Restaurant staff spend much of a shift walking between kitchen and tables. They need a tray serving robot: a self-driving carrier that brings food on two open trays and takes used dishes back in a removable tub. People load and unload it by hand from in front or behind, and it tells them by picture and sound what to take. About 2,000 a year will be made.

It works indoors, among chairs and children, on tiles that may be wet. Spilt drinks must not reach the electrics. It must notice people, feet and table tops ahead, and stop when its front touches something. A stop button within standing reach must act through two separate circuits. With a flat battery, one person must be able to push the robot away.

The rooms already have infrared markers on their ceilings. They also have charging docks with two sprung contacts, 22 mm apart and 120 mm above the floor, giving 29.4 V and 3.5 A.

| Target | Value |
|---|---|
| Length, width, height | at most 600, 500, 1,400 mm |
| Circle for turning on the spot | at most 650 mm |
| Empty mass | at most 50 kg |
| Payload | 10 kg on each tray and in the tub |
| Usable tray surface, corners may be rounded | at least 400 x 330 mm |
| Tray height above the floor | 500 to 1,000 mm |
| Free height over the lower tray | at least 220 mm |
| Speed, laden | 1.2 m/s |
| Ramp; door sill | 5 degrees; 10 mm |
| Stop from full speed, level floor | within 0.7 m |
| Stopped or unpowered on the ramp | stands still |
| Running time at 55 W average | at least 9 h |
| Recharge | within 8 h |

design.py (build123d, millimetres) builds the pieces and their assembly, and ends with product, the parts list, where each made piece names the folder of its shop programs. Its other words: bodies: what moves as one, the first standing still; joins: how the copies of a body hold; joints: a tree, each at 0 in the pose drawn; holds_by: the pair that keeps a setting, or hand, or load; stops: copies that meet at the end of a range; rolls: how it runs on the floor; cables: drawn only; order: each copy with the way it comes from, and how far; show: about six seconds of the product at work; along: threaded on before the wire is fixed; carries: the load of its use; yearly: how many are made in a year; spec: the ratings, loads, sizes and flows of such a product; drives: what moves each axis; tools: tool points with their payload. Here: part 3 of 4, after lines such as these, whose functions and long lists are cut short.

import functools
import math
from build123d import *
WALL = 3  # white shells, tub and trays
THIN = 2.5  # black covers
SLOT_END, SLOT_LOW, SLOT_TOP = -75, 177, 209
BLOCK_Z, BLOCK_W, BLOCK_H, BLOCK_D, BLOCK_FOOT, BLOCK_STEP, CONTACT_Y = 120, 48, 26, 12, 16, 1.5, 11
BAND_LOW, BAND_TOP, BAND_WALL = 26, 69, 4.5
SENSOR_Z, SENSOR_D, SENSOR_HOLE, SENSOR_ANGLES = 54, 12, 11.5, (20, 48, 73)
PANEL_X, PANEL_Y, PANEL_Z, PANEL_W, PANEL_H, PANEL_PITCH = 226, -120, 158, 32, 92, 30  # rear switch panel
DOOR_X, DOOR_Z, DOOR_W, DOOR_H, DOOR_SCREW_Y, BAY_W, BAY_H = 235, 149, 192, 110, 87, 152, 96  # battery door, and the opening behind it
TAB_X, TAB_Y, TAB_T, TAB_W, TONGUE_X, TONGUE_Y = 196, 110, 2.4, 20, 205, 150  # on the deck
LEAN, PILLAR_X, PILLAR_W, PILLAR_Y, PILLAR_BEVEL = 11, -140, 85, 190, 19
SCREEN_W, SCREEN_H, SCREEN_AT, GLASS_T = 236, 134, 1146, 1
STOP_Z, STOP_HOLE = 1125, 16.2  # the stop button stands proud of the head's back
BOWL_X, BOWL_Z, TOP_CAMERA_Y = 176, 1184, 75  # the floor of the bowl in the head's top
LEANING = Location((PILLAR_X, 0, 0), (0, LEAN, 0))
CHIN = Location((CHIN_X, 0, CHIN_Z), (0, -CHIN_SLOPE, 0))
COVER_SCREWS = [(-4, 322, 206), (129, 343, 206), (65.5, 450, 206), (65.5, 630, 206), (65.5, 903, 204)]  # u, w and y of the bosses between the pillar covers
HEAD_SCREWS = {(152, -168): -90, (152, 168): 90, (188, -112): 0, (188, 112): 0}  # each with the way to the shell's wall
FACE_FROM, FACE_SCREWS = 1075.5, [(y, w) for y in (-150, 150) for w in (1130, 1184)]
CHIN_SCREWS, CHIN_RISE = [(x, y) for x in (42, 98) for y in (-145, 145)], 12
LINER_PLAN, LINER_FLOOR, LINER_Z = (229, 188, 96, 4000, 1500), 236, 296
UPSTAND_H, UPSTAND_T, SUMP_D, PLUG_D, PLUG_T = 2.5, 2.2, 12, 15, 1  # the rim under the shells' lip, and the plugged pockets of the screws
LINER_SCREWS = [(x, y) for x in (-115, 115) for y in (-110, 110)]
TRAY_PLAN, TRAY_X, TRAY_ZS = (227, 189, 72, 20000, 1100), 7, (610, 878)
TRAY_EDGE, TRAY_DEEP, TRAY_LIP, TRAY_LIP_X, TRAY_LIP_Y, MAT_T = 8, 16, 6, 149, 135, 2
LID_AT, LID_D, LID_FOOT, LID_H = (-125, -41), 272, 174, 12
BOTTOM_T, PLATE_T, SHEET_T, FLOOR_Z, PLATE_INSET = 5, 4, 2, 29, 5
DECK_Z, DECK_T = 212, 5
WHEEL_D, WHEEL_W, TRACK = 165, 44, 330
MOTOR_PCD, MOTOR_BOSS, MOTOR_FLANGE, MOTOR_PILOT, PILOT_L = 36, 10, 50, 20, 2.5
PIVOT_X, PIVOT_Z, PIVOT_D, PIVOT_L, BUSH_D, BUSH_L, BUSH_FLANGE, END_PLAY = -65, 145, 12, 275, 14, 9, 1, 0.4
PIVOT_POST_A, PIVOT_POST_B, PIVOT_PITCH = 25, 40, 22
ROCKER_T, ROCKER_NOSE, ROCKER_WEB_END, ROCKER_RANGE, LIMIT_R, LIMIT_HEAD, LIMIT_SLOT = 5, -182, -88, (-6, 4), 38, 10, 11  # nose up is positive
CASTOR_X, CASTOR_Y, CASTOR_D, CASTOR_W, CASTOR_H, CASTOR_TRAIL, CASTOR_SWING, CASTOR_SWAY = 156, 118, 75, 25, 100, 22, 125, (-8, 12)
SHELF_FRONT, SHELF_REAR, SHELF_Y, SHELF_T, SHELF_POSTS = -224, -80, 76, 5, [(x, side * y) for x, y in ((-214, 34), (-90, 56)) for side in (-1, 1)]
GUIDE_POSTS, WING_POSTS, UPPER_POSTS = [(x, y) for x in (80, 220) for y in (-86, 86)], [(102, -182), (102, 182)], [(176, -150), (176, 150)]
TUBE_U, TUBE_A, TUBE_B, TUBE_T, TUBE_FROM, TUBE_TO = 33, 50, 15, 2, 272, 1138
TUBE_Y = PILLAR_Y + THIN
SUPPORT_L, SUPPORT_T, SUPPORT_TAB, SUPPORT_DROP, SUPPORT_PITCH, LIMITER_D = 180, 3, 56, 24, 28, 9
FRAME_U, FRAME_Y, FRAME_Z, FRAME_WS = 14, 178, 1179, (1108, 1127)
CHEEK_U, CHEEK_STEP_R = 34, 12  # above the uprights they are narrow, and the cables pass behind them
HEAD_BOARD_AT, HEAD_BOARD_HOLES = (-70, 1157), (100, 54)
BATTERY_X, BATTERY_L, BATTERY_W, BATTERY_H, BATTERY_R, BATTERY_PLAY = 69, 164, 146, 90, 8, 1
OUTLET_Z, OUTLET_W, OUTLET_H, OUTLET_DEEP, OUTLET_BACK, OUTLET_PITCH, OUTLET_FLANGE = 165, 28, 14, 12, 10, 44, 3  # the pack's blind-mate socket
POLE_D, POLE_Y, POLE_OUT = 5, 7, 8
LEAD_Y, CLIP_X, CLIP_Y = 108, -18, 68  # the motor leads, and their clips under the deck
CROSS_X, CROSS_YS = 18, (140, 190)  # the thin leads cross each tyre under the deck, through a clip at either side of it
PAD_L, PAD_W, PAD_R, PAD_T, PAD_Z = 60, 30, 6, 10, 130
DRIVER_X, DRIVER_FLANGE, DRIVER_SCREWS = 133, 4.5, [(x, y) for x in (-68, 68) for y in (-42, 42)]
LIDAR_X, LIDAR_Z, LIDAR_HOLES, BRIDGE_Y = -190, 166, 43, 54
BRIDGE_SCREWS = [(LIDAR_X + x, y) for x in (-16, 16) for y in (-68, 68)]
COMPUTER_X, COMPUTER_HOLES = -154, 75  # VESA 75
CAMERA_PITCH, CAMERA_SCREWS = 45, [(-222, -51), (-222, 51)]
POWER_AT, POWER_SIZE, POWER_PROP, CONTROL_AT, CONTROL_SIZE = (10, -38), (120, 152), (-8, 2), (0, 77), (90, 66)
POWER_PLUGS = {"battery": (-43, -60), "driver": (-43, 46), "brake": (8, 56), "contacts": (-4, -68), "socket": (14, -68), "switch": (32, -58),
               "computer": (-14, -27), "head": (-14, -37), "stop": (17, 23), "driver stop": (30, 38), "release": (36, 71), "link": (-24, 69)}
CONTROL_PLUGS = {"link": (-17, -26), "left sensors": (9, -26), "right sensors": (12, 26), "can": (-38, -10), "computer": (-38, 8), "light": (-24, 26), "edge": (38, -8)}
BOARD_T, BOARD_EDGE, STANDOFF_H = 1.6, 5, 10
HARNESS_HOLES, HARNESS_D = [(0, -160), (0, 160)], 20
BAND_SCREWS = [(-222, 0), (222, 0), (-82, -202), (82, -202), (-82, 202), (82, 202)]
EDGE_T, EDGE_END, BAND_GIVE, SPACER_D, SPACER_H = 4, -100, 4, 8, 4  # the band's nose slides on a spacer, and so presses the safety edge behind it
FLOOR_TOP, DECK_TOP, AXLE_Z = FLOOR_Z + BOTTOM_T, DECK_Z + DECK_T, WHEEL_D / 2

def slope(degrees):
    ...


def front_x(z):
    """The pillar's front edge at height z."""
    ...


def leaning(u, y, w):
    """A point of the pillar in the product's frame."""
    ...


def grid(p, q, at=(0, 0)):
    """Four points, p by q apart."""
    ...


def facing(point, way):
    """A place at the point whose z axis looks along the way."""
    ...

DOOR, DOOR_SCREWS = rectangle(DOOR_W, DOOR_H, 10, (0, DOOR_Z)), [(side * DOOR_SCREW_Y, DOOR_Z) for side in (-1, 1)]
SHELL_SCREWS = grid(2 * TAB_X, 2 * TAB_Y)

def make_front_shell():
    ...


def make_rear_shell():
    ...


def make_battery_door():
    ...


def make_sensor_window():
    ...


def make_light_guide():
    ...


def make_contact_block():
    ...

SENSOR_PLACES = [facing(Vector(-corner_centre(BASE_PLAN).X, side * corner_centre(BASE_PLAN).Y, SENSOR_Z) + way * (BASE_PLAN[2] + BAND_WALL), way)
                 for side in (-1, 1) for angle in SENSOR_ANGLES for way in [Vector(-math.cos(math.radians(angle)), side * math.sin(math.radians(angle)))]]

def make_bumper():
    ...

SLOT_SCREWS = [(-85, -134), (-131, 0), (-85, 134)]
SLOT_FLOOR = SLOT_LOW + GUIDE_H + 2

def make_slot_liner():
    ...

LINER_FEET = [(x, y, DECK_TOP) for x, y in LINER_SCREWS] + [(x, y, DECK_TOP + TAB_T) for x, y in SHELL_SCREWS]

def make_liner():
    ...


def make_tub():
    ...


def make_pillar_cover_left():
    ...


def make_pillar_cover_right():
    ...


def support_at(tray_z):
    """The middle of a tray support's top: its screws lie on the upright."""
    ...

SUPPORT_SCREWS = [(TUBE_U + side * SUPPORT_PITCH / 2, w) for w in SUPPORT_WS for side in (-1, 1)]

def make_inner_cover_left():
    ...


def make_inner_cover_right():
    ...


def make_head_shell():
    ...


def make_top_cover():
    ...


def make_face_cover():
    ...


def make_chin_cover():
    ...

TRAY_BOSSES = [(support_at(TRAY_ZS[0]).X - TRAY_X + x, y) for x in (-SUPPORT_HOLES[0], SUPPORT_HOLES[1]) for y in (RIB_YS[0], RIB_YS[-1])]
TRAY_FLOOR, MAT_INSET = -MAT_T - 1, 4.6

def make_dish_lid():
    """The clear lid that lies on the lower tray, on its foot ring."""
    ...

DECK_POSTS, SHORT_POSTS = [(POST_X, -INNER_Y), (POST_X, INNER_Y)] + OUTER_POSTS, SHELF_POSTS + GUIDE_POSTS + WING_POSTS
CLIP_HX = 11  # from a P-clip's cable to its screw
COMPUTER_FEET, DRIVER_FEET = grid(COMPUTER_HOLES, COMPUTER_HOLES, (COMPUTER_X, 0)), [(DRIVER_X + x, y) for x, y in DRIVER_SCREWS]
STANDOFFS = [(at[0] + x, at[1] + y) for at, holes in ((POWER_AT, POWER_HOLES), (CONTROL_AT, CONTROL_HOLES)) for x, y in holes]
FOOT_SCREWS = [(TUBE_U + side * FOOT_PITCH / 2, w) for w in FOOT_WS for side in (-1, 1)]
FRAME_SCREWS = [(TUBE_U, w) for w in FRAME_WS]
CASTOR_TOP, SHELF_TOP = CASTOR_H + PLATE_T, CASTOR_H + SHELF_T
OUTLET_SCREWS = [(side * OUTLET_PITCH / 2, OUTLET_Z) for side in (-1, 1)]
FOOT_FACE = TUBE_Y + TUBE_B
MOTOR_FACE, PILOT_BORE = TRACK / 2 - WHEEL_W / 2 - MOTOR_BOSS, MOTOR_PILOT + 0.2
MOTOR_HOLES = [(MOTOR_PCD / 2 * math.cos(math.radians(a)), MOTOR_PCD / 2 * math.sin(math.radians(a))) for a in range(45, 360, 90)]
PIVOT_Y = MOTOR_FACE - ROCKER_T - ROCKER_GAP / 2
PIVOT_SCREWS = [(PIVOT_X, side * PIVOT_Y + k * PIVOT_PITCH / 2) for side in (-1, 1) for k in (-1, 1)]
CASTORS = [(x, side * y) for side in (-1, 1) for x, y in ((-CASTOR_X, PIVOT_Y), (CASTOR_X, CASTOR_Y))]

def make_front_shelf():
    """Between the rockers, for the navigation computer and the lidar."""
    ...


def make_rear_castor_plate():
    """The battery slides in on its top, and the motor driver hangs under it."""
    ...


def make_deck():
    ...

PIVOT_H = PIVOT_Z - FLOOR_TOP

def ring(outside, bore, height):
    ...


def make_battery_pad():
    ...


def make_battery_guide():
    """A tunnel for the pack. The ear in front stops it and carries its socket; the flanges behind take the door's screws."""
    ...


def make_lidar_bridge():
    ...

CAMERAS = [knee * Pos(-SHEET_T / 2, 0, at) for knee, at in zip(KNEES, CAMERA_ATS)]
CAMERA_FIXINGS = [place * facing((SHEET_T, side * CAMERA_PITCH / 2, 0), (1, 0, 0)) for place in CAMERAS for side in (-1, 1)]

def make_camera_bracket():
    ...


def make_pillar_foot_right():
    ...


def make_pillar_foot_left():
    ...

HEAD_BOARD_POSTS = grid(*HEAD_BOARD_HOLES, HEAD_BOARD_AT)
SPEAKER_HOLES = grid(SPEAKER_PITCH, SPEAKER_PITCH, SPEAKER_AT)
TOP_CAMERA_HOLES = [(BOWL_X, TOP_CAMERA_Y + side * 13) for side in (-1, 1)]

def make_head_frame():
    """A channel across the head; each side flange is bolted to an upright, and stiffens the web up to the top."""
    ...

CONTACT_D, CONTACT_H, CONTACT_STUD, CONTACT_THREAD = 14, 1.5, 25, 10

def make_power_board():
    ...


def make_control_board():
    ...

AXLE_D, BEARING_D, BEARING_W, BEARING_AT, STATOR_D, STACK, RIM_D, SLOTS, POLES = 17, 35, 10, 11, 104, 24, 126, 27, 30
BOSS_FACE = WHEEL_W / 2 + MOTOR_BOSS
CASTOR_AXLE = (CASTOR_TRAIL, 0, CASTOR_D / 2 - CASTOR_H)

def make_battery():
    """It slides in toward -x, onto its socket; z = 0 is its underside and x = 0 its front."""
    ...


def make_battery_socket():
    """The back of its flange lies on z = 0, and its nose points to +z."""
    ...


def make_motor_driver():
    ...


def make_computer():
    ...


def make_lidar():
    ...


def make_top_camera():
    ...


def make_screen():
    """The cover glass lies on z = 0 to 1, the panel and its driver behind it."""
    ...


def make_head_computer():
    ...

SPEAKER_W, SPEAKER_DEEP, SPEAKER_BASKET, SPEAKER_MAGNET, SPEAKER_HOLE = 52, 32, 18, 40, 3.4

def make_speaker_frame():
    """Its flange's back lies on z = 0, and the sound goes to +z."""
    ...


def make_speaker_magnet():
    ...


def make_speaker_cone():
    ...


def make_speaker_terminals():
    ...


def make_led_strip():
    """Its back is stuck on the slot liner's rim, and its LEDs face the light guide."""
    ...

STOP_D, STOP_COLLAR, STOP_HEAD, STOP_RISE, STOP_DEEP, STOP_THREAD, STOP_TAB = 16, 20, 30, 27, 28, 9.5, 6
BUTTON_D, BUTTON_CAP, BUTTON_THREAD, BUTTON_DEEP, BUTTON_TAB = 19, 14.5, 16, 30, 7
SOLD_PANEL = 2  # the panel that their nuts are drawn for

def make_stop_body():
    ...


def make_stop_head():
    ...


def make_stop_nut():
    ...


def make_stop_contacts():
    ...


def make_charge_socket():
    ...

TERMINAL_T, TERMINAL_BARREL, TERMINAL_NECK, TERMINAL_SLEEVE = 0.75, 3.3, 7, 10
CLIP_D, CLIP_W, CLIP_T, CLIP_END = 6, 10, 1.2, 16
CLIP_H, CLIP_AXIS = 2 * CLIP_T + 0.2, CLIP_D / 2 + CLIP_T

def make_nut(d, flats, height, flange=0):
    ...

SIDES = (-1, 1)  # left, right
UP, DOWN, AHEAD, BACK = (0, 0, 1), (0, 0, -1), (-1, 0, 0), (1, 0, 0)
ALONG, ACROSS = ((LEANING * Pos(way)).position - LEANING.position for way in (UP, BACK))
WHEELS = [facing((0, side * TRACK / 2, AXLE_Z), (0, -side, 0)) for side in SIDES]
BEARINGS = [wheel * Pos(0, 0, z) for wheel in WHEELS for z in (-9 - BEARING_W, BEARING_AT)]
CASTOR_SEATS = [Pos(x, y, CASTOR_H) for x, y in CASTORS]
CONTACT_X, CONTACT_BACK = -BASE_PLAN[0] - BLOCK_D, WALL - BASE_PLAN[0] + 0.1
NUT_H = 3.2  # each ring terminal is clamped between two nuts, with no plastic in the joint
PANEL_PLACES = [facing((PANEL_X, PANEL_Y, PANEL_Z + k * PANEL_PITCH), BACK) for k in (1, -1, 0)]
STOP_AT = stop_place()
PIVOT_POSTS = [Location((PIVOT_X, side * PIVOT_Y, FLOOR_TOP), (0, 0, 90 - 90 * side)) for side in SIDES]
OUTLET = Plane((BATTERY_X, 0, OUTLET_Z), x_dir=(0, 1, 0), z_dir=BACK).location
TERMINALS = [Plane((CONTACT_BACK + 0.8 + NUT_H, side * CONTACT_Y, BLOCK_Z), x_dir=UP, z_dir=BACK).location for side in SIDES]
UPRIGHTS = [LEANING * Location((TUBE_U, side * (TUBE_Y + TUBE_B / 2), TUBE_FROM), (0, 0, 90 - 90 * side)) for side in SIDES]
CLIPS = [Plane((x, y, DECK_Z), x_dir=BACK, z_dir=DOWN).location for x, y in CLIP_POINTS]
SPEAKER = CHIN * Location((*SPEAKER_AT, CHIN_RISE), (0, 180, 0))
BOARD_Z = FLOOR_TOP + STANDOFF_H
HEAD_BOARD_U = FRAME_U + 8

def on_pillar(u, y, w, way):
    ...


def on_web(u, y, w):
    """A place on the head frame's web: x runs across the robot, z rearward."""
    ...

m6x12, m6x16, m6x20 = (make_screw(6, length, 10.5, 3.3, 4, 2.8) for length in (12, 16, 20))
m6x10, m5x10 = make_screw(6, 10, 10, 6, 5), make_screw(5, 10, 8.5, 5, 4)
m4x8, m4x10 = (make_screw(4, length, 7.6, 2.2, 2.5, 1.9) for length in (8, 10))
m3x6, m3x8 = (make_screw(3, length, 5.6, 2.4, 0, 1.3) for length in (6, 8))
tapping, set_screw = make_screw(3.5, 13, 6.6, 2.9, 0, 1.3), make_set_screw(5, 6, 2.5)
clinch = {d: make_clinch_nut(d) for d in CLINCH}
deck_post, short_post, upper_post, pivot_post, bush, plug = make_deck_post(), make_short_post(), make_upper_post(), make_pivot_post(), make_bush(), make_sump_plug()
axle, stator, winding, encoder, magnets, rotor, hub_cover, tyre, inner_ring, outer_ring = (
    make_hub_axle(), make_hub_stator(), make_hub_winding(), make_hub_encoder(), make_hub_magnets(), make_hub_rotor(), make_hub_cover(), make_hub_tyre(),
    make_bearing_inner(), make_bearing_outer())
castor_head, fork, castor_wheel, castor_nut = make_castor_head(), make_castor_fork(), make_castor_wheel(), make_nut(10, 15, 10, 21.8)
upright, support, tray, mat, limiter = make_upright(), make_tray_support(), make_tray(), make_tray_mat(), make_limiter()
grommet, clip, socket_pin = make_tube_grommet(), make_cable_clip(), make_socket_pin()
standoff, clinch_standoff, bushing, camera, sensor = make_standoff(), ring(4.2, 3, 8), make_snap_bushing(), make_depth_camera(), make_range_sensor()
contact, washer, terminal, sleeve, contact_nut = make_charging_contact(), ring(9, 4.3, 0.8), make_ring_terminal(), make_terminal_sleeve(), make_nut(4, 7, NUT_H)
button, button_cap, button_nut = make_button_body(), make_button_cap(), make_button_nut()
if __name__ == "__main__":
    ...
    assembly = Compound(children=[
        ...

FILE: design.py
        *[place * facing((0, PIVOT_POST_B / 2, PIVOT_H + LIMIT_R), (0, 1, 0)) * m6x10 for place in PIVOT_POSTS],  # Limit screw
        *[wheel * axle for wheel in WHEELS],  # Hub motor axle
        *[wheel * stator for wheel in WHEELS],  # Hub motor stator
        *[wheel * winding for wheel in WHEELS],  # Hub motor winding
        *[wheel * Pos(0, 0, STACK / 2) * encoder for wheel in WHEELS],  # Hub motor encoder
        *[place * inner_ring for place in BEARINGS],  # Hub bearing inner ring
        *[place * outer_ring for place in BEARINGS],  # Hub bearing outer ring
        *[wheel * magnets for wheel in WHEELS],  # Hub motor magnets
        *[wheel * rotor for wheel in WHEELS],  # Hub motor rotor
        *[wheel * hub_cover for wheel in WHEELS],  # Hub motor cover
        *[wheel * tyre for wheel in WHEELS],  # Tyre
        *[wheel * Pos(x, y, BOSS_FACE + ROCKER_T) * m6x12 for wheel in WHEELS for x, y in MOTOR_HOLES],  # Motor screw
        Pos(0, 0, CASTOR_H) * make_front_shelf(),  # Front shelf-1
        Pos(0, 0, CASTOR_H) * make_rear_castor_plate(),  # Rear castor plate-1
        *[Pos(x, y, z) * m6x16 for points, z in ((SHELF_POSTS, SHELF_TOP), (GUIDE_POSTS, CASTOR_TOP + SHEET_T), (WING_POSTS, CASTOR_TOP)) for x, y in points],  # Plate screw
        *[Pos(x, y, CASTOR_TOP) * upper_post for x, y in UPPER_POSTS],  # Upper post
        *[facing((x, y, CASTOR_H), DOWN) * m6x16 for x, y in UPPER_POSTS],  # Upper post screw
        Location((DRIVER_X, 0, CASTOR_H), (180, 0, 0)) * make_motor_driver(),  # Motor driver-1
        *[facing((x, y, CASTOR_H - DRIVER_FLANGE), DOWN) * m4x8 for x, y in DRIVER_FEET],  # Driver screw
        make_battery_guide(),  # Battery guide-1
        OUTLET * make_battery_socket(),  # Battery socket-1
        *[OUTLET * Pos(side * POLE_Y, 0) * socket_pin for side in SIDES],  # Battery socket pin
        *[OUTLET * facing((y, 0, -SHEET_T), DOWN) * clinch[3] for y, _ in OUTLET_SCREWS],  # Socket nut
        *[OUTLET * Pos(y, 0, OUTLET_FLANGE) * m3x8 for y, _ in OUTLET_SCREWS],  # Socket screw
        Pos(BATTERY_X, 0, CASTOR_TOP) * make_battery(),  # Battery-1
        Plane((BATTERY_X + BATTERY_L, 0, PAD_Z), x_dir=(0, 1, 0), z_dir=BACK).location * make_battery_pad(),  # Battery pad-1
        make_battery_door(),  # Battery door-1
        *[facing((DOOR_X - WALL - SHEET_T, y, z), AHEAD) * clinch[4] for y, z in DOOR_SCREWS],  # Door nut
        *[facing((DOOR_X + THIN, y, z), BACK) * m4x10 for y, z in DOOR_SCREWS],  # Door screw
        *[seat * castor_head for seat in CASTOR_SEATS],  # Castor head
        *[seat * fork for seat in CASTOR_SEATS],  # Castor fork
        *[seat * facing(CASTOR_AXLE, (0, 1, 0)) * castor_wheel for seat in CASTOR_SEATS],  # Castor wheel
        *[seat * Pos(0, 0, t) * castor_nut for seat, t in zip(CASTOR_SEATS, (ROCKER_T, PLATE_T) * 2)],  # Castor nut
        Pos(COMPUTER_X, 0, SHELF_TOP) * make_computer(),  # Navigation computer-1
        *[facing((x, y, CASTOR_H), DOWN) * m4x10 for x, y in COMPUTER_FEET],  # Computer screw
        make_lidar_bridge(),  # Lidar bridge-1
        *[Pos(x, y, SHELF_TOP + SHEET_T) * m4x8 for x, y in BRIDGE_SCREWS],  # Bridge screw
        Pos(LIDAR_X, 0, LIDAR_Z) * make_lidar(),  # Lidar-1
        *[facing((x, y, LIDAR_Z - SHEET_T), DOWN) * m3x6 for x, y in grid(LIDAR_HOLES, LIDAR_HOLES, (LIDAR_X, 0))],  # Lidar screw
        *[Pos(x, y, FLOOR_TOP) * standoff for x, y in STANDOFFS],  # Standoff
        Pos(*POWER_AT, BOARD_Z) * make_power_board(),  # Power board-1
        Pos(*CONTROL_AT, BOARD_Z) * make_control_board(),  # Control board-1
        *[Pos(x, y, BOARD_Z + BOARD_T) * m3x6 for x, y in STANDOFFS],  # Board screw
        Pos(0, 0, DECK_Z) * make_deck(),  # Deck-1
        *[Pos(x, y, DECK_TOP) * m6x16 for x, y in UPPER_POSTS],  # Deck screw
        *[Pos(x, y, DECK_TOP) * bushing for x, y in HARNESS_HOLES],  # Snap bushing
        *[place * clip for place in CLIPS],  # Cable clip
        *[place * Pos(CLIP_HX, 0, CLIP_H) * washer for place in CLIPS],  # Clip washer
        *[place * Pos(CLIP_HX, 0, CLIP_H + 0.8) * m4x8 for place in CLIPS],  # Clip screw
        make_slot_liner(),  # Slot liner-1
        *[facing((x, y, DECK_Z - THIN), DOWN) * m4x8 for x, y in SLOT_SCREWS],  # Slot screw
        make_camera_bracket(),  # Camera bracket-1
        *[Pos(x, y, DECK_TOP + SHEET_T) * m4x8 for x, y in CAMERA_SCREWS],  # Bracket screw
        *[place * camera for place in CAMERAS],  # Depth camera
        *[place * m3x6 for place in CAMERA_FIXINGS],  # Camera screw
        make_pillar_foot_left(),  # Pillar foot left-1
        make_pillar_foot_right(),  # Pillar foot right-1
        *[Pos(x, y, DECK_TOP + PLATE_T) * m6x20 for x, y in DECK_POSTS + PIVOT_SCREWS],  # Foot screw
        *[on_pillar(u, side * (FOOT_FACE + PLATE_T), w, (0, side, 0)) * clinch[6] for side in SIDES for u, w in FOOT_SCREWS],  # Foot nut
        *[place * upright for place in UPRIGHTS],  # Upright
        *[place * end * grommet for place in UPRIGHTS for end in (Rot(180, 0, 0), Pos(0, 0, TUBE_TO - TUBE_FROM))],  # Tube grommet
        *[on_pillar(u, side * (FOOT_FACE - TUBE_T), w, (0, -side, 0)) * m6x10 for side in SIDES for u, w in FOOT_SCREWS],  # Upright screw
        make_front_shell(),  # Front shell-1
        make_sensor_window(),  # Sensor window-1
        make_light_guide(),  # Light guide-1
        make_led_strip(),  # LED strip-1
        make_contact_block(),  # Contact block-1
        *[facing((CONTACT_X, side * CONTACT_Y, BLOCK_Z), AHEAD) * contact for side in SIDES],  # Charging contact
        *[facing((CONTACT_BACK, side * CONTACT_Y, BLOCK_Z), BACK) * washer for side in SIDES],  # Contact washer
        *[place * terminal for place in TERMINALS],  # Ring terminal
        *[place * sleeve for place in TERMINALS],  # Terminal sleeve
        *[place * Location((0, 0, z), (0, 0, 30)) * contact_nut for z in (-NUT_H, TERMINAL_T) for place in TERMINALS],  # Contact nut
        make_rear_shell(),  # Rear shell-1
        PANEL_PLACES[0] * button,  # Power switch body-1
        PANEL_PLACES[0] * button_cap,  # Power switch cap-1
        PANEL_PLACES[0] * Pos(0, 0, SOLD_PANEL - WALL) * button_nut,  # Power switch nut-1
        PANEL_PLACES[1] * make_charge_socket(),  # Charge socket-1
        PANEL_PLACES[1] * Pos(0, 0, -WALL - 4.3) * make_nut(12, 14, 4.3),  # Charge socket nut-1
        PANEL_PLACES[2] * button,  # Release button body-1
        PANEL_PLACES[2] * button_cap,  # Release button cap-1
        PANEL_PLACES[2] * Pos(0, 0, SOLD_PANEL - WALL) * button_nut,  # Release button nut-1
        *[Pos(x, y, DECK_TOP + TAB_T + THIN) * m4x10 for x, y in SHELL_SCREWS],  # Shell screw
        make_bumper(),  # Bumper-1
        *[place * sensor for place in SENSOR_PLACES],  # Range sensor
        *[facing((x, y, BAND_LOW), DOWN) * m4x8 for x, y in BAND_SCREWS[1:]],  # Bumper screw
        Pos(*BAND_SCREWS[0], FLOOR_Z - SPACER_H) * ring(SPACER_D, 4.3, SPACER_H),  # Nose spacer-1
        Pos(*BAND_SCREWS[0], FLOOR_Z - SPACER_H - 1) * ring(12, 4.3, 1),  # Nose washer-1
        facing((*BAND_SCREWS[0], FLOOR_Z - SPACER_H - 1), DOWN) * m4x10,  # Nose screw-1
        make_liner(),  # Well liner-1
        *[Pos(x, y, DECK_TOP + THIN) * m4x8 for x, y in LINER_SCREWS],  # Liner screw
        *[Pos(x, y, LINER_FLOOR - PLUG_T) * plug for x, y, _ in LINER_FEET],  # Sump plug
        make_tub(),  # Tub-1
        make_inner_cover_left(),  # Inner cover left-1
        make_inner_cover_right(),  # Inner cover right-1
        *[on_pillar(u, side * PILLAR_Y, w, (0, side, 0)) * limiter for side in SIDES for u, w in SUPPORT_SCREWS],  # Compression limiter
        *[Pos(support_at(z)) * support for z in TRAY_ZS],  # Tray support
        *[on_pillar(u, side * (PILLAR_Y - SUPPORT_T), w, (0, -side, 0)) * clinch[5] for side in SIDES for u, w in SUPPORT_SCREWS],  # Support nut
        *[on_pillar(u, side * (TUBE_Y + TUBE_T), w, (0, side, 0)) * m5x10 for side in SIDES for u, w in SUPPORT_SCREWS],  # Support screw
        make_pillar_cover_left(),  # Pillar cover left-1
        make_pillar_cover_right(),  # Pillar cover right-1
        *[on_pillar(u, side * (y - THIN), w, (0, -side, 0)) * tapping for side in SIDES for u, w, y in COVER_SCREWS],  # Cover screw
        *[Pos(TRAY_X, 0, z) * tray for z in TRAY_ZS],  # Tray

        *[facing((TRAY_X + x, y, z - TRAY_DEEP - SUPPORT_T), DOWN) * tapping for z in TRAY_ZS for x, y in TRAY_BOSSES],  # Tray screw
        *[Pos(TRAY_X, 0, z + TRAY_FLOOR) * mat for z in TRAY_ZS],  # Tray mat
        Pos(*LID_AT, TRAY_ZS[0] + TRAY_FLOOR + MAT_T) * make_dish_lid(),  # Dish lid-1
        make_head_frame(),  # Head frame-1
        *[on_pillar(u, side * (TUBE_Y - SHEET_T), w, (0, -side, 0)) * clinch[5] for side in SIDES for u, w in FRAME_SCREWS],  # Frame nut
        *[on_pillar(u, side * (TUBE_Y + TUBE_T), w, (0, side, 0)) * m5x10 for side in SIDES for u, w in FRAME_SCREWS],  # Frame screw
        *[facing((x, y, FRAME_Z - SHEET_T), DOWN) * clinch[4] for x, y in HEAD_SCREWS],  # Head nut
        *[CHIN * Pos(x, y, CHIN_RISE + SHEET_T) * clinch[4] for x, y in CHIN_SCREWS],  # Chin nut
        *[CHIN * Pos(x, y, CHIN_RISE + SHEET_T) * clinch[3] for x, y in SPEAKER_HOLES],  # Speaker nut
        *[on_web(FRAME_U, y, w) * clinch_standoff for y, w in HEAD_BOARD_POSTS],  # Head standoff
        on_web(HEAD_BOARD_U, *HEAD_BOARD_AT) * make_head_computer(),  # Screen computer-1
        *[on_web(HEAD_BOARD_U + BOARD_T, y, w) * m3x6 for y, w in HEAD_BOARD_POSTS],  # Head board screw
        SPEAKER * make_speaker_frame(),  # Speaker frame-1
        SPEAKER * make_speaker_magnet(),  # Speaker magnet-1
        SPEAKER * make_speaker_cone(),  # Speaker cone-1
        SPEAKER * make_speaker_terminals(),  # Speaker terminals-1
        *[CHIN * facing((x, y, CHIN_RISE - 0.8), DOWN) * m3x6 for x, y in SPEAKER_HOLES],  # Speaker screw
        Pos(BOWL_X, TOP_CAMERA_Y, FRAME_Z - SHEET_T) * make_top_camera(),  # Ceiling camera-1
        *[Pos(x, y, FRAME_Z) * m3x6 for x, y in TOP_CAMERA_HOLES],  # Ceiling camera screw
        LEANING * make_face_cover(),  # Face cover-1
        on_web(0.2, 0, SCREEN_AT) * make_screen(),  # Touch screen-1
        *[on_web(FRAME_U + SHEET_T, y, w) * tapping for y, w in FACE_SCREWS],  # Face screw
        make_head_shell(),  # Head shell-1
        make_top_cover(),  # Top cover-1
        *[Pos(x, y, BOWL_Z) * m4x10 for x, y in HEAD_SCREWS],  # Head screw
        STOP_AT * make_stop_body(),  # Emergency stop body-1
        STOP_AT * make_stop_head(),  # Emergency stop head-1
        STOP_AT * Pos(0, 0, SOLD_PANEL - WALL - 0.05) * make_stop_nut(),  # Emergency stop nut-1
        STOP_AT * make_stop_contacts(),  # Emergency stop contacts-1
        CHIN * make_chin_cover(),  # Chin cover-1
        *[CHIN * facing((x, y, CHIN_RISE - THIN), DOWN) * m4x8 for x, y in CHIN_SCREWS],  # Chin screw
    ])


def copies(name, *numbers):
    return [f"{name}-{k}" for k in numbers]


def first(name, count):
    return copies(name, *range(1, count + 1))


def made(name, material, finish, **more):
    return {name: {"folder": name.lower().replace(" ", "_"), "material": material, "finish": finish, **more}}


def bought(name, what, material, finish, grams, *threads, **more):
    return {name: {"bought": what, "material": material, "finish": finish, "grams": grams, **({"threads": list(threads)} if threads else {}), **more}}


def standard(size, *names):
    return {name: {"bought": size} for name in names}


def thread(d, pitch, start, end, male=False):
    return {"male": male, "d": d, "pitch": pitch, "from": list(start), "to": list(end)}


def put(names, way=None, travel=30, **more):
    return {"put": [names] if isinstance(names, str) else names, **({"from": list(way), "travel": travel} if way else {}), **more}


def group(name, *steps):
    return {"group": name, "steps": list(steps)}


def joined(kind, piece, names):
    return [[name, piece, kind] for name in names]


WHITE, BLACK, GLOSS, GREY = "#f3f2f0 plastic", "#17171a plastic", "#26252a plastic", "#2b2c2e plastic"
HUB_MOTOR = "6.5 inch brushless hub motor, direct drive, 24 V, 5 N m, 180 rpm, 27 slots, 30 poles, with Hall sensors and 4096-count encoder"
CASTOR = "swivel castor 75 x 25, polyurethane, stem M10 x 18, 60 kg"
STOP = "emergency stop button 16 mm, 30 mm head, twist release, 2 NC"
LOUDSPEAKER = "full-range loudspeaker 52 x 52 x 32, 4 ohm, 5 W"
RING_TERMINAL = "crimp ring terminal M4, red, 0.5-1.5 mm2"
SOCKET = "DC barrel socket, panel 5.5 x 2.5, M12, 30 V 5 A, with break contact"
PACK_SOCKET = "blind-mate battery socket, 2 poles, 40 A, panel"
NAMES = ("left", "right")
CASTOR_NAMES = ("front left", "rear left", "front right", "rear right")


def push_button(name, action):
    what = f"panel push button 19 mm, {action}, flush, 5 A"
    return {**bought(f"{name} body", what, "stainless steel 304", "stainless steel", 21.6, thread(BUTTON_D, 1, (0, 0, 0), (0, 0, -BUTTON_THREAD), True)),
            **bought(f"{name} cap", what, "stainless steel 304", "stainless steel", 3.6),
            **bought(f"{name} nut", what, "nickel brass", "nickel", 4.2, thread(BUTTON_D, 1, (0, 0, -2), (0, 0, -5)))}


def hub_fixed(k):
    return [f"Hub motor {part}-{k}" for part in ("axle", "stator", "winding", "encoder")] + copies("Hub bearing inner ring", 2 * k - 1, 2 * k)


def hub_turning(k):
    return [f"Hub motor {part}-{k}" for part in ("rotor", "magnets", "cover")] + [f"Tyre-{k}"] + copies("Hub bearing outer ring", 2 * k - 1, 2 * k)


def four(name, k):
    """The four copies on the left (k = 1) or on the right (k = 2)."""
    return copies(name, *range(4 * k - 3, 4 * k + 1))


def castor_steps(*numbers):
    return [*[put([f"Castor {part}-{k}" for part in ("head", "fork", "wheel")], DOWN) for k in numbers], put(copies("Castor nut", *numbers), UP)]


def both_sides(name, count, way, travel=30):
    """Steps for the left and the right half of the copies: way 1 from outside, -1 from inside."""
    return [put(copies(name, *range(k * count + 1, (k + 1) * count + 1)), (0, side * way, 0), travel) for k, side in enumerate(SIDES)]


# Cables
BEND, PLUG_X, PLUG_Z, RISER_X = 3.5, COMPUTER_X + 50, SHELF_TOP + 18, -46  # bends in diameters; the computer's sockets, with room for plugs behind them
DRIVER_FACE, DRIVER_ROWS, OVER_DECK, OVER_AXLE, OVER_WHEELS = DRIVER_X - 69.5, (CASTOR_H - 21, CASTOR_H - 14), DECK_TOP + 12, PIVOT_Z + 11, 190
UNDER_DECK, LANE = DECK_Z - CLIP_AXIS, 1.2  # the clips' axis, and how far off it the leads that share one lie
POLARITY = ("red", 1), ("black", -1)
BUTTON_END, BUTTON_TABS = BUTTON_DEEP + BUTTON_TAB - 0.5, {"common": 0, "open": 4.75, "closed": -4.75}
STOP_PINS = (5, 2.5, -2.5, -5)  # JST XH, five ways: the middle one stays empty between the two channels
STOP_TURN = 1166  # along the pillar, where the stop wires turn back round the head frame's side flange


def cable(d, finish, *corners, start_on="chassis"):
    """Straight runs, bent round each corner; the start and its first bend ride on the body named."""
    points = [Vector(corner) for corner in corners]
    ways = [(b - a).normalized() for a, b in zip(points, points[1:])]
    marks = [(points[0], ways[0])]
    for corner, before, after in zip(points[1:], ways, ways[1:]):
        lead = BEND * d * slope(before.get_angle(after) / 2)
        marks += [(corner - before * lead, before), (corner + after * lead, after)]
    marks.append((points[-1], ways[-1]))
    return {"d": d, "finish": f"{finish} rubber",
            "through": [[start_on if k < 3 else "chassis", [round(v, 2) for v in point], [round(v, 3) for v in way]] for k, (point, way) in enumerate(marks)]}


def inside(place, *points):
    return [(place * Pos(point)).position for point in points]


def power(plug, height, dx=0, dy=0):
    """From a plug of the power board, or from one of its pins, straight up."""
    return inside(Pos(*POWER_AT, 0) * Pos(dx, dy), (*POWER_PLUGS[plug], BOARD_Z + BOARD_T), (*POWER_PLUGS[plug], height))


def control(plug, height, dx=0, dy=0):
    return inside(Pos(*CONTROL_AT, 0) * Pos(dx, dy), (*CONTROL_PLUGS[plug], BOARD_Z + BOARD_T), (*CONTROL_PLUGS[plug], height))


def computer(y, height):
    return [(PLUG_X, y, PLUG_Z), (RISER_X, y, PLUG_Z), (RISER_X, y, height)]


def head_computer(column, row, u):
    """From a plug of the screen computer straight back to u."""
    return [leaning(at, HEAD_BOARD_AT[0] + 38 * column, HEAD_BOARD_AT[1] + 18 * row) for at in (HEAD_BOARD_U + BOARD_T + 8, u)]


def pillar(side, lane, top):
    """Through the deck, over the foot and up inside the upright: between its pairs of screws, then behind (lane 1) or before the top ones."""
    hole, y, u = side * HARNESS_HOLES[1][1], side * (TUBE_Y + TUBE_B / 2), TUBE_U + 2.5 * lane
    return [(3 * lane, side * (125 + 2 * lane), OVER_WHEELS), (3 * lane, hole, OVER_WHEELS), (3 * lane, hole, OVER_DECK),
            (front_x(OVER_DECK) + u / math.cos(math.radians(LEAN)), y, OVER_DECK), leaning(u, y, 900), leaning(TUBE_U + 8 * lane + math.copysign(4, lane), y, top)]


def panel_lead(k, tab, deep, loop, x):
    """From a tab on the rear panel forward to x, through a slack loop that lets the shell come away far enough to unplug it."""
    y, z = PANEL_Y, PANEL_PLACES[k].position.Z + tab
    return [(PANEL_X - deep, y, z), (140 - tab, y, z), (140 - tab, y - loop, z), (110 + tab, y - loop, z), (110 + tab, y + 8, z), (x, y + 8, z)]


def over_tyre(side, lane, y):
    """Outward under the deck to y, through both clips; lane: the lead's x and z in them."""
    return [(lane[0], side * at, lane[1]) for at in (CROSS_YS[0] - CLIP_W, y)]


def range_sensor(k, way):
    """Out of a sensor's side, close behind the band: way 1 leads rearward."""
    place, side = SENSOR_PLACES[k], SIDES[k // 3]
    along = Vector(UP).cross(place.z_axis.direction) * -side * way
    return [place.position - place.z_axis.direction * 6.5 + along * reach for reach in (SENSOR_D / 2 - 0.3, 14)]


def driver(y, row, straight=10):
    return [(DRIVER_FACE - straight, y, DRIVER_ROWS[row]), (DRIVER_FACE, y, DRIVER_ROWS[row])]


# Battery rail: 25.9 V from the pack (protection 30 A), through its socket and 2 x 4 mm2 to the power board. Drawing the pack out isolates the robot and opens the way to the fuses.
# Drive rail: 25 A fuse, two relays in series, 2 x 4 mm2 to the motor driver; 10 A rated, 20 A peak. The first relay charges the rail through 33 ohms, the second then
#   bridges that resistor, and the rail's voltage is read at each start to prove that both have opened. Each hub motor takes its three phases (15 A peak), Hall
#   sensors and encoder from one channel, in one lead.
# Stop: each of the button's two contacts has its own pair of wires, its own relay and its own stop input of the driver, which brakes at once under power: laden,
#   0.3 to 0.6 m from 1.2 m/s. A second later both relays drop, and six transistors short the phases through the brake leads; that holds the laden robot
#   to 0.1 m/s on a 5 degree ramp, and its heat goes into the motors. The release button lifts the short without the controller, and a flat pack does too.
# 12 V rail: 5 A fuse, power switch, converter, 2.5 A: navigation computer (lidar and depth cameras on its USB) and, up the left pillar, the
#   screen computer (screen, speaker and ceiling camera). Ethernet climbs the right pillar.
# 5 V rail: converter, 1.2 A, over the link to the control board: CAN to the driver, serial line to the computer, LED strip, safety edge,
#   and the range sensors in two RS-485 chains.
# Charge: 29.4 V 3.5 A from the dock's contacts or the socket, each through its own diode, and a 5 A fuse. The dock's voltage is read, and a plug in the
#   socket opens its third contact, which keeps the first relay off. There is no fan and no friction brake.
# The leads of the range sensors, the safety edge and the LED strip are clipped under the deck where they cross the tyres.
# Each lead ends in a crimp, a solder tab or a keyed plug that fits no socket of another rail, and is tied to its neighbours; plugs, ties and the cores of a lead are left out
CABLES = [
    *[cable(4.5, finish, *inside(OUTLET, (-POLE_Y * pole, 0, -OUTLET_BACK), (-POLE_Y * pole, 0, -60 + 4 * pole)), *power("battery", OUTLET_Z, 3.6 * pole)[::-1]) for finish, pole in POLARITY],
    *[cable(4.5, finish, *power("driver", DRIVER_ROWS[pole < 0], 3.6 * pole), *driver(0, pole < 0)) for finish, pole in POLARITY],
    *[cable(CLIP_D, "black", (0, side * (MOTOR_FACE - PILOT_L), AXLE_Z), (0, side * LEAD_Y, AXLE_Z), (CLIP_X, side * LEAD_Y, z), (CLIP_X, side * 28, z),
            (CLIP_X, side * 28, DRIVER_ROWS[1]), *driver(side * 28, 1)[1:], start_on=f"{name} rocker") for name, side in zip(NAMES, SIDES) for z in [UNDER_DECK]],
    *[cable(4, "orange", *power("brake", DRIVER_ROWS[0] - 7, 0, side * 2.85), (40, side * 28, DRIVER_ROWS[0] - 7), *driver(side * 28, 0, 8)) for side in SIDES],
    cable(3, "yellow", *control("can", 94), (30, 14, 94), *driver(14, 1)),
    cable(2.5, "yellow", *power("driver stop", DRIVER_ROWS[0] - 10), *driver(-14, 0, 8)),
    cable(2.5, "grey", *power("link", 66), *control("link", 66)[::-1]),
    cable(4, "red", *power("computer", PLUG_Z), (RISER_X, -40, PLUG_Z), (PLUG_X, -40, PLUG_Z)),
    cable(3, "grey", *control("computer", 100), (-38, 40, 100), (-38, 40, PLUG_Z), (PLUG_X, 40, PLUG_Z)),
    cable(4, "black", *computer(-24, LIDAR_Z + 6), (-110, -14, LIDAR_Z + 6), (LIDAR_X + 28, -14, LIDAR_Z + 6)),
    *[cable(4, "black", *computer(8 * side, z), (-4, 110, z), (-4, y, z), (-4, y, OVER_DECK), (-90, 74 + 3 * side, OVER_DECK), (end.X, 74 + 3 * side, OVER_DECK), (end.X, 74 + 3 * side, end.Z), end)
      for side, place in zip(SIDES, CAMERAS) for end in inside(place, (-12.5, 45, 0)) for y, z in [(HARNESS_HOLES[1][1] + 2.5 * side, OVER_WHEELS - 7 - 2.5 * side)]],
    *[cable(1.2, finish, *control("light", 66 - 1.5 * pole, 2.5 * pole), (x, 95, 90 - 1.5 * pole), (x, 95, top), *over_tyre(1, (x, top), 201 + LANE * pole),
            (-34, 210, z), (-66, 210, z), (SLOT_END - 4.5, 213.1, z))
      for finish, pole in (*POLARITY, ("green", 0)) for x, top, z in [(CROSS_X + LANE * pole, UNDER_DECK - LANE, SLOT_FLOOR - THIN - 3 + 1.5 * pole)]],
    *[cable(2.5, "grey", *control(f"{name} sensors", z), *over_tyre(side, (x, z), 211), (x, side * 211, SENSOR_Z), (-30, side * 211, SENSOR_Z), *range_sensor(last, 1)[::-1])
      for name, side, last in zip(NAMES, SIDES, (2, 5)) for x, z in [(CROSS_X - LANE, UNDER_DECK + LANE)]],
    *[cable(2.5, "grey", *range_sensor(k, 1), *range_sensor(k + 1, -1)[::-1]) for k in (0, 1, 3, 4)],
    cable(2, "black", *control("edge", UNDER_DECK + LANE), *over_tyre(1, (CROSS_X + LANE, UNDER_DECK + LANE), 211), (CROSS_X + LANE, 211, 44),
          (-70, 216.5, 44), (-85, 217, FLOOR_Z + BOTTOM_T / 2), (EDGE_END, 216.2, FLOOR_Z + BOTTOM_T / 2)),
    *[cable(2.5, finish, *inside(place, (TERMINAL_NECK + 4, 0, TERMINAL_BARREL / 2), (OVER_AXLE - BLOCK_Z, 0, TERMINAL_BARREL / 2)), (-130, -2 * pole - 2, OVER_AXLE),
            (-80, -52 - 2 * pole, OVER_AXLE), (-30, -52 - 2 * pole, OVER_AXLE), *power("contacts", OVER_AXLE, -2 * pole)[::-1]) for (finish, pole), place in zip(POLARITY, TERMINALS)],
    *[cable(2, finish, *panel_lead(1, 3 * pole, 18, 40, 60), *power("socket", PANEL_PLACES[1].position.Z + 3 * pole, -3 * pole)[::-1]) for finish, pole in (*POLARITY, ("grey", 0))],
    *[cable(2.2, "red", *panel_lead(0, tab, BUTTON_END, 40, 70), *power("switch", PANEL_PLACES[0].position.Z + tab, 0, 2.75 * pole)[::-1])
      for pole, tab in zip(SIDES, (BUTTON_TABS["common"], BUTTON_TABS["open"]))],
    *[cable(1.5, "grey", *panel_lead(2, tab, BUTTON_END, 40, 48 + tab / 2), *power("release", PANEL_Z + tab - 20, 0.42 * tab)[::-1]) for tab in BUTTON_TABS.values()],
    cable(4, "red", *power("head", OVER_WHEELS), *pillar(-1, 1, 1157), *head_computer(-1, 0, 50)[::-1]),
    *[cable(1.4, finish, *power("stop", OVER_WHEELS - 14, STOP_PINS[k]), (-0.9 - 1.8 * k, -90, OVER_WHEELS - 14), *pillar(-1, -0.3 - 0.6 * k, STOP_TURN + 2 * k),
            leaning(CHEEK_U + 20 - 3 * k, -TUBE_Y - TUBE_B / 2, STOP_TURN + 2 * k), (150 - 3 * k, -120, STOP_Z + y), *inside(STOP_AT, (x, y, -70 - x), (x, y, 0.5 - STOP_DEEP - STOP_TAB)))
      for k, (finish, x, y) in enumerate((finish, x, y) for finish, x in (("yellow", -4.4), ("orange", 4.4)) for y in (-6.66, 6.66))],
    cable(4, "blue", *computer(24, OVER_WHEELS + 6), *pillar(1, 1, 1175), *head_computer(1, 1, 50)[::-1]),
    cable(4, "black", leaning(11.2, 30, SCREEN_AT), leaning(48, 30, SCREEN_AT), *head_computer(1, 0, 48)[::-1]),
    *[cable(1.5, finish, *[point + (0, 1.25 * pole, 0) for point in head_computer(1, -1, 44)],
            *inside(SPEAKER, (3 * pole, -100, -SPEAKER_BASKET - 1.25), (3 * pole, -23.2, -SPEAKER_BASKET - 1.25))) for finish, pole in POLARITY],
    cable(3, "black", *head_computer(-1, 1, 60), (BOWL_X, TOP_CAMERA_Y, 1142), (BOWL_X, TOP_CAMERA_Y, FRAME_Z - SHEET_T - 12)),
]

product = {
    "name": "Restaurant tray serving robot",
    "yearly": 2000,
    "pieces": {
        **made("Front shell", "ABS", WHITE), **made("Rear shell", "ABS", WHITE), **made("Head shell", "ABS", WHITE), **made("Contact block", "PC-ABS V0", WHITE),
        **made("Pillar cover left", "ABS", WHITE), **made("Pillar cover right", "ABS", WHITE),
        **made("Inner cover left", "ABS", BLACK), **made("Inner cover right", "ABS", BLACK),
        **made("Battery door", "ABS", WHITE), **made("Face cover", "PC-ABS", GLOSS), **made("Top cover", "PC-ABS", GLOSS), **made("Chin cover", "ABS", BLACK),
        **made("Well liner", "ABS", BLACK), **made("Slot liner", "ABS", BLACK), **made("Bumper", "TPU", GREY),
        **made("Sensor window", "PC", BLACK),  # black to the eye, clear to infrared
        **made("Light guide", "PC", "#5ff5c0 plastic"),
        **made("Tub", "copolyester", "#1e1c22 clear plastic"),
        **made("Tray", "PC-ABS", GREY), **made("Tray mat", "silicone", "#333436 rubber"),
        **made("Bottom plate", "mild steel S235", "zinc steel"), **made("Rear castor plate", "mild steel S235", "zinc steel"),
        **made("Rocker left", "mild steel S235", "zinc steel"), **made("Rocker right", "mild steel S235", "zinc steel"),
        **made("Pillar foot left", "mild steel S235", "zinc steel"), **made("Pillar foot right", "mild steel S235", "zinc steel"),
        **made("Upright", "mild steel S235", "zinc steel"), **made("Tray support", "mild steel S235", "black paint"),
        **made("Battery guide", "galvanised steel DX51D", "zinc steel"), **made("Lidar bridge", "galvanised steel DX51D", "zinc steel"),
        **made("Camera bracket", "galvanised steel DX51D", "zinc steel"),
        **made("Deck", "aluminium 5052-H32", "aluminium"), **made("Head frame", "aluminium 5052-H32", "aluminium"), **made("Front shelf", "aluminium 5052-H32", "aluminium"),
        **made("Pivot post", "aluminium 6061-T6", "aluminium"), **made("Deck post", "aluminium 6061-T6", "aluminium"), **made("Short post", "aluminium 6061-T6", "aluminium"),
        **made("Upper post", "aluminium 6061-T6", "aluminium"), **made("Battery pad", "foam", "black foam"), **made("Tube grommet", "TPE", "black rubber"),
        **made("Charging contact", "brass C360", "nickel", threads=[thread(4, 0.7, (0, 0, CONTACT_THREAD - CONTACT_STUD), (0, 0, -CONTACT_STUD), True)]),
        **made("Power board", "FR4", "green"), **made("Control board", "FR4", "green"),
        **bought("Hub motor axle", HUB_MOTOR, "steel", "steel", 200, *[thread(6, 1, (x, y, BOSS_FACE), (x, y, BOSS_FACE - 9)) for x, y in MOTOR_HOLES]),
        **bought("Hub motor stator", HUB_MOTOR, "electrical steel", "steel", 700), **bought("Hub motor winding", HUB_MOTOR, "copper", "copper", 260),
        **bought("Hub motor encoder", HUB_MOTOR, "FR4", "green plastic", 6),
        **bought("Hub motor magnets", HUB_MOTOR, "steel", "nickel", 385),
        **bought("Hub motor rotor", HUB_MOTOR, "aluminium", "black paint", 280), **bought("Hub motor cover", HUB_MOTOR, "aluminium", "black paint", 90),
        **bought("Hub bearing inner ring", HUB_MOTOR, "steel", "steel", 12), **bought("Hub bearing outer ring", HUB_MOTOR, "steel", "steel", 27),  # size 6003; balls and seals are left out
        **bought("Tyre", HUB_MOTOR, "rubber", "black rubber", 400),
        **bought("Castor head", CASTOR, "zinc steel", "zinc steel", 55, thread(10, 1.5, (0, 0, 0), (0, 0, 18), True)),
        **bought("Castor fork", CASTOR, "zinc steel", "zinc steel", 90), **bought("Castor wheel", CASTOR, "polyurethane", "grey plastic", 95),
        **bought("Castor nut", "serrated flange nut M10, class 8, zinc plated, DIN 6923", "steel", "zinc steel", 13, thread(10, 1.5, (0, 0, 0), (0, 0, 10))),
        **bought("Pivot bush", "flanged plain bush 12 x 14 x 9, flange 20, plastic", "filled pa6 with solid lubricant", "dark grey plastic", 0.77),
        **bought("Pivot axle", "precision shaft 12 f7 x 275, hard chrome plated", "steel C45", "chrome", 243),
        **bought("Battery", "slide-in lithium-ion battery pack 7S8P, 25.9 V 20.8 Ah, with protection board and thermistor", "plastic", "#1c62c8 plastic", 3400),
        **bought("Battery socket", PACK_SOCKET, "pa6", "black plastic", 10), **bought("Battery socket pin", PACK_SOCKET, "brass", "nickel", 4.9),
        **bought("Motor driver", "dual hub motor servo driver, 24 V, 2 x 15 A, CAN, with electric braking and two stop inputs", "aluminium", "black anodised aluminium", 430),
        **bought("Navigation computer", "fanless navigation computer, 12 V 12 W", "aluminium", "black anodised aluminium", 480,
                 *[thread(4, 0.7, (x, y, 0), (x, y, 8)) for x, y in grid(COMPUTER_HOLES, COMPUTER_HOLES)]),
        **bought("Safety edge", "self-adhesive miniature safety edge 4 x 4, normally open, 8k2 end resistor", "TPE", "black rubber", 12),
        **bought("Sump plug", "silicone blanking plug for a 12 mm hole, head 15 x 1", "silicone", "black rubber", 0.5),
        **bought("Nose spacer", "round spacer M4 x 4, bore 4.3, outside 8, steel", "steel", "zinc steel", 1.1),
        **bought("Nose washer", "large washer M4, 12 x 1, ISO 7093", "steel", "zinc steel", 0.8),
        **bought("Lidar", "2D lidar scanner, 360 degrees, 25 m, 5 V 2 W", "plastic", "black plastic", 110, *[thread(3, 0.5, (x, y, 0), (x, y, 6)) for x, y in grid(LIDAR_HOLES, LIDAR_HOLES)]),
        **bought("Depth camera", "infrared depth camera 90 x 25 x 25, USB, 5 V 2 W", "aluminium", "aluminium", 72,
                 *[thread(3, 0.5, (0, side * CAMERA_PITCH / 2, 0), (-6, side * CAMERA_PITCH / 2, 0)) for side in SIDES]),
        **bought("Ceiling camera", "infrared marker camera, USB, 5 V 1 W", "plastic", "black plastic", 20,
                 *[thread(3, 0.5, (0, y - TOP_CAMERA_Y, 0), (0, y - TOP_CAMERA_Y, -6)) for _, y in TOP_CAMERA_HOLES]),
        **bought("Touch screen", "8 inch touch display with cover glass 236 x 134, 5 V 3 W", "glass", "#2a292e plastic", 280),
        **bought("Screen computer", "Android board with WiFi and audio amplifier, 12 V 5 W", "FR4", "green plastic", 70),
        **bought("Speaker frame", LOUDSPEAKER, "zinc steel", "zinc steel", 67), **bought("Speaker magnet", LOUDSPEAKER, "hard ferrite", "black ferrite", 37),
        **bought("Speaker cone", LOUDSPEAKER, "paper", "black paper", 1.4, flexible=True), **bought("Speaker terminals", LOUDSPEAKER, "tinned brass on fibre board", "tin", 0.4),
        **bought("LED strip", "self-adhesive flexible RGB LED strip 5 wide, 5 V 3 W", "polyimide", "white plastic", 10, flexible=True),
        **bought("Range sensor", "time-of-flight range sensor 12 mm, snap-in, 5 V", "plastic", "#08080a plastic", 2),
        **bought("Emergency stop body", STOP, "pa6", "yellow plastic", 5, thread(STOP_D, 1, (0, 0, -STOP_THREAD), (0, 0, -0.5), True)), **bought("Emergency stop head", STOP, "pa6", "red plastic", 6),
        **bought("Emergency stop nut", STOP, "pa6", "grey plastic", 1.5, thread(STOP_D, 1, (0, 0, -5.9), (0, 0, -2))), **bought("Emergency stop contacts", STOP, "pa6", "grey plastic", 5),
        **push_button("Power switch", "latching"), **push_button("Release button", "latching, changeover"),
        **bought("Charge socket", SOCKET, "pa6", "black plastic", 3, thread(12, 1, (0, 0, 0), (0, 0, -14), True)),
        **bought("Charge socket nut", SOCKET, "nickel brass", "nickel", 2, thread(12, 1, (0, 0, 0), (0, 0, 4.3))),
        **bought("Ring terminal", RING_TERMINAL, "copper, tinned", "tin", 0.56), **bought("Terminal sleeve", RING_TERMINAL, "pvc", "red plastic", 0.08),
        **bought("Snap bushing", "nylon snap bushing for a 20 mm hole, 5 mm panel", "pa6", "black plastic", 1, flexible=True),
        **bought("Cable clip", "nylon P-clip 6 mm, 10 wide, M4, black", "pa6", "black plastic", 0.65, flexible=True),
        **bought("Standoff", "male-female hexagon standoff M3 x 10 + 6, 5.5 across flats, brass", "brass", "brass", 2.23,
                 thread(3, 0.5, (0, 0, -0.75), (0, 0, -6), True), thread(3, 0.5, (0, 0, STANDOFF_H), (0, 0, STANDOFF_H - 6))),
        **bought("Compression limiter", "knurled compression limiter for M5, 9 x 2.5, steel", "steel", "zinc steel", 0.8),
        **bought("Dish lid", "clear dish lid, 272 mm", "SAN", "clear", 135, prop=True),
        # Machine screws are bought with a nylon locking patch, which these sizes don't name
        **standard("ISO7380 M6x16", "Post screw", "Plate screw", "Deck screw", "Upper post screw"), **standard("ISO7380 M6x20", "Foot screw"), **standard("ISO7380 M6x12", "Motor screw"),
        **standard("ISO4026 M5x6", "Axle set screw"), **standard("ISO4762 M6x10", "Upright screw", "Limit screw"), **standard("ISO4762 M5x10", "Support screw", "Frame screw"),
        **standard("ISO7380 M4x8", "Driver screw", "Bridge screw", "Slot screw", "Bracket screw", "Liner screw", "Chin screw", "Bumper screw", "Clip screw"),
        **standard("ISO7380 M4x10", "Shell screw", "Head screw", "Computer screw", "Door screw", "Nose screw"), **standard("ISO7045 M3x8", "Socket screw"), **standard("ISO7089 M4", "Contact washer", "Clip washer"),
        **standard("ISO7045 M3x6", "Lidar screw", "Board screw", "Camera screw", "Head board screw", "Speaker screw", "Ceiling camera screw"),
        **standard("TAPPING 3.5x13", "Cover screw", "Tray screw", "Face screw"), **standard("ISO4032 M4", "Contact nut"), **standard("STANDOFF M3x8", "Head standoff"),
        **standard("CLINCH M6", "Foot nut"), **standard("CLINCH M5", "Support nut", "Frame nut"), **standard("CLINCH M4", "Door nut", "Head nut", "Chin nut"), **standard("CLINCH M3", "Speaker nut", "Socket nut"),
    },
    "bodies": {
        "chassis": ["Bottom plate-1"],
        **{f"{name} rocker": [f"Rocker {name}-1", *hub_fixed(k), *copies("Pivot bush", 2 * k - 1, 2 * k), *four("Motor screw", k), f"Castor head-{2 * k - 1}", f"Castor nut-{2 * k - 1}"]
           for k, name in enumerate(NAMES, 1)},
        **{f"{name} wheel": hub_turning(k) for k, name in enumerate(NAMES, 1)},
        **{f"{name} {part}": [f"Castor {part}-{k}"] for k, name in enumerate(CASTOR_NAMES, 1) for part in ("fork", "wheel")},
        "stop button": ["Emergency stop head-1"], "power button": ["Power switch cap-1"], "release button": ["Release button cap-1"],
    },
    "joins": [
        *[pair for k, name in enumerate(NAMES, 1) for pair in (*joined("press", f"Rocker {name}-1", copies("Pivot bush", 2 * k - 1, 2 * k)), *joined("press", f"Pillar foot {name}-1", four("Foot nut", k)),
                                                               *joined("press", f"Inner cover {name}-1", four("Compression limiter", k)))],
        *joined("press", "Well liner-1", first("Sump plug", len(LINER_FEET))),
        *[pair for k in (1, 2) for pair in joined("press", f"Upright-{k}", copies("Tube grommet", 2 * k - 1, 2 * k))],
        *joined("press", "Tray support-1", copies("Support nut", 1, 2, 5, 6)), *joined("press", "Tray support-2", copies("Support nut", 3, 4, 7, 8)),
        *joined("press", "Head frame-1", [copy for name in ("Frame nut", "Head nut", "Chin nut", "Speaker nut", "Head standoff") for copy in first(name, 4)]),
        *joined("press", "Battery guide-1", first("Door nut", 2) + first("Socket nut", 2)), *joined("snap", "Bumper-1", first("Range sensor", 6)), *joined("snap", "Deck-1", first("Snap bushing", 2)),
        # Window and light guide are bonded; the strips and the pad are self-adhesive, and the screen sits on foam tape, drawn without its thickness
        *joined("glue", "Front shell-1", ["Sensor window-1", "Light guide-1"]), ["LED strip-1", "Slot liner-1", "glue"], ["Battery pad-1", "Battery-1", "glue"],
        ["Touch screen-1", "Face cover-1", "glue"], ["Safety edge-1", "Bottom plate-1", "glue"],
        ["Tray mat-1", "Tray-1", "rests"], ["Tray mat-2", "Tray-2", "rests"], ["Tub-1", "Well liner-1", "rests"], ["Dish lid-1", "Tray mat-1", "rests"],
    ],
    "joints": [
        *[joint for name, side in zip(NAMES, SIDES) for joint in (
            {"name": f"{name} rocker", "type": "hinge", "on": "chassis", "moves": f"{name} rocker", "at": [PIVOT_X, side * PIVOT_Y, PIVOT_Z], "axis": [0, 1, 0], "range": ROCKER_RANGE, "holds_by": "load"},
            {"name": f"{name} drive", "type": "hinge", "on": f"{name} rocker", "moves": f"{name} wheel", "at": [0, side * TRACK / 2, AXLE_Z], "axis": [0, -1, 0]})],
        *[joint for name, (x, y) in zip(CASTOR_NAMES, CASTORS) for joint in (
            {"name": f"{name} swivel", "type": "hinge", "on": f"{NAMES[y > 0]} rocker" if x < 0 else "chassis", "moves": f"{name} fork", "at": [x, y, CASTOR_H], "axis": UP},
            {"name": f"{name} roll", "type": "hinge", "on": f"{name} fork", "moves": f"{name} wheel", "at": [x + CASTOR_TRAIL, y, CASTOR_D / 2], "axis": [0, -1, 0]})],
        {"name": "stop", "type": "slide", "on": "chassis", "moves": "stop button", "at": list(*inside(STOP_AT, (0, 0, STOP_RISE))), "axis": list(-STOP_AT.z_axis.direction), "range": [0, 4]},
        *[{"name": name, "type": "slide", "on": "chassis", "moves": f"{name} button", "at": list(*inside(place, (0, 0, 2))), "axis": AHEAD, "range": [0, 2.5]}
          for name, place in zip(("power", "release"), PANEL_PLACES[::2])],
    ],
    "stops": [{"joint": f"{name} rocker", "at": end, "between": [f"Rocker {name}-1", f"Limit screw-{k}"]} for k, name in enumerate(NAMES, 1) for end in ROCKER_RANGE],
    "drives": [{"joint": f"{name} drive", "by": [f"Hub motor stator-{k}", f"Hub motor rotor-{k}"], "rated": 5, "peak": 15, "speed": 1080} for k, name in enumerate(NAMES, 1)],
    "rolls": {"along": AHEAD, "wheels": [[f"{name} drive", f"Tyre-{k}"] for k, name in enumerate(NAMES, 1)] + [[f"{name} roll", f"Castor wheel-{k}"] for k, name in enumerate(CASTOR_NAMES, 1)]},
    "tools": [*[{"on": f"Tray-{k}", "at": [TRAY_X, 0, z + TRAY_FLOOR], "payload_kg": 10} for k, z in enumerate(TRAY_ZS, 1)], {"on": "Tub-1", "at": [0, 0, LINER_FLOOR + WALL], "payload_kg": 10}],
    "carries": [{"on": [name], "newtons": 100} for name in ("Tray-1", "Tray-2", "Tub-1")],
    "cables": CABLES,
    "order": [
        put("Bottom plate-1"), put("Safety edge-1", AHEAD, 150),
        # Each post is held by its flats while its screw goes in
        *[step for k, post_copy in enumerate(first("Deck post", len(DECK_POSTS)) + first("Short post", len(SHORT_POSTS)), 1) for step in (put(post_copy, UP), put(f"Post screw-{k}", DOWN))],
        put(first("Standoff", len(STANDOFFS)), UP), put(["Power board-1", "Control board-1"], UP), put(first("Board screw", len(STANDOFFS)), UP),
        *[step for k, (name, side) in enumerate(zip(NAMES, SIDES), 1) for last in [len(DECK_POSTS + SHORT_POSTS) + 2 * k] for step in (
            put(f"Pivot post-{k}", UP), put(copies("Post screw", last - 1, last), DOWN),
            group(f"{name} rocker", put(f"Rocker {name}-1"), put(f"Pivot bush-{2 * k - 1}", (0, 1, 0), 15), put(f"Pivot bush-{2 * k}", (0, -1, 0), 15),
                  put(hub_fixed(k) + hub_turning(k), (0, side, 0)), put(four("Motor screw", k), (0, -side, 0)), *castor_steps(2 * k - 1)),
            put(f"@{name} rocker", UP, 220))],
        put("Pivot axle-1", (0, -1, 0), 380), put("Axle set screw-1", BACK, 15), put("Axle set screw-2", AHEAD, 15), *both_sides("Limit screw", 1, 1),
        group("lidar", put("Lidar bridge-1"), put("Lidar-1", UP), put(first("Lidar screw", 4), DOWN)),
        group("shelf", put("Front shelf-1"), put("Navigation computer-1", UP), put(first("Computer screw", 4), DOWN)),
        put("@shelf", UP, 120), put(first("Plate screw", 4), UP), put("@lidar", UP, 90), put(first("Bridge screw", 4), UP),
        group("rear plate", put("Rear castor plate-1"), *castor_steps(2, 4), put("Motor driver-1", DOWN), put(first("Driver screw", 4), DOWN),
              *[step for k in (1, 2) for step in (put(f"Upper post-{k}", UP), put(f"Upper post screw-{k}", DOWN, 18))]),
        group("battery guide", put("Battery guide-1"), put(first("Socket nut", 2) + first("Door nut", 2), AHEAD, 10), put(["Battery socket-1", *first("Battery socket pin", 2)], BACK, 40), put(first("Socket screw", 2), BACK)),
        put("@rear plate", UP, 220), put("@battery guide", UP, 120), put(copies("Plate screw", *range(5, len(SHORT_POSTS) + 1)), UP),
        group("deck", put("Deck-1"), put(first("Snap bushing", 2), UP, 15), group("slot", put("Slot liner-1"), put("LED strip-1", AHEAD, 170)), put("@slot", DOWN), put(first("Slot screw", 3), DOWN),
              *[put(first(name, len(CLIPS)), DOWN) for name in ("Cable clip", "Clip washer", "Clip screw")]),
        put("@deck", UP, 60), put(first("Deck screw", 2), UP),
        *[step for k, (name, side) in enumerate(zip(NAMES, SIDES), 1) for step in (
            group(f"{name} foot", put(f"Pillar foot {name}-1"), put(four("Foot nut", k), (0, side, 0), 10)), put(f"@{name} foot", UP))],
        put(first("Foot screw", len(DECK_POSTS + PIVOT_SCREWS)), UP),
        *[step for k, (name, side) in enumerate(zip(NAMES, SIDES), 1) for step in (
            group(f"{name} upright", put(f"Upright-{k}"), put(f"Tube grommet-{2 * k - 1}", -ALONG, 15), put(f"Tube grommet-{2 * k}", ALONG, 15)), put(f"@{name} upright", (0, -side, 0)))],
        *both_sides("Upright screw", 4, -1),
        group("cameras", put("Camera bracket-1"), *[step for k in (2, 1) for way in [CAMERAS[k - 1].x_axis.direction] for step in (
            put(f"Depth camera-{k}", (0, 1, 0), 110), put(copies("Camera screw", 2 * k - 1, 2 * k), way))]),
        put("@cameras", UP), put(first("Bracket screw", 2), UP),
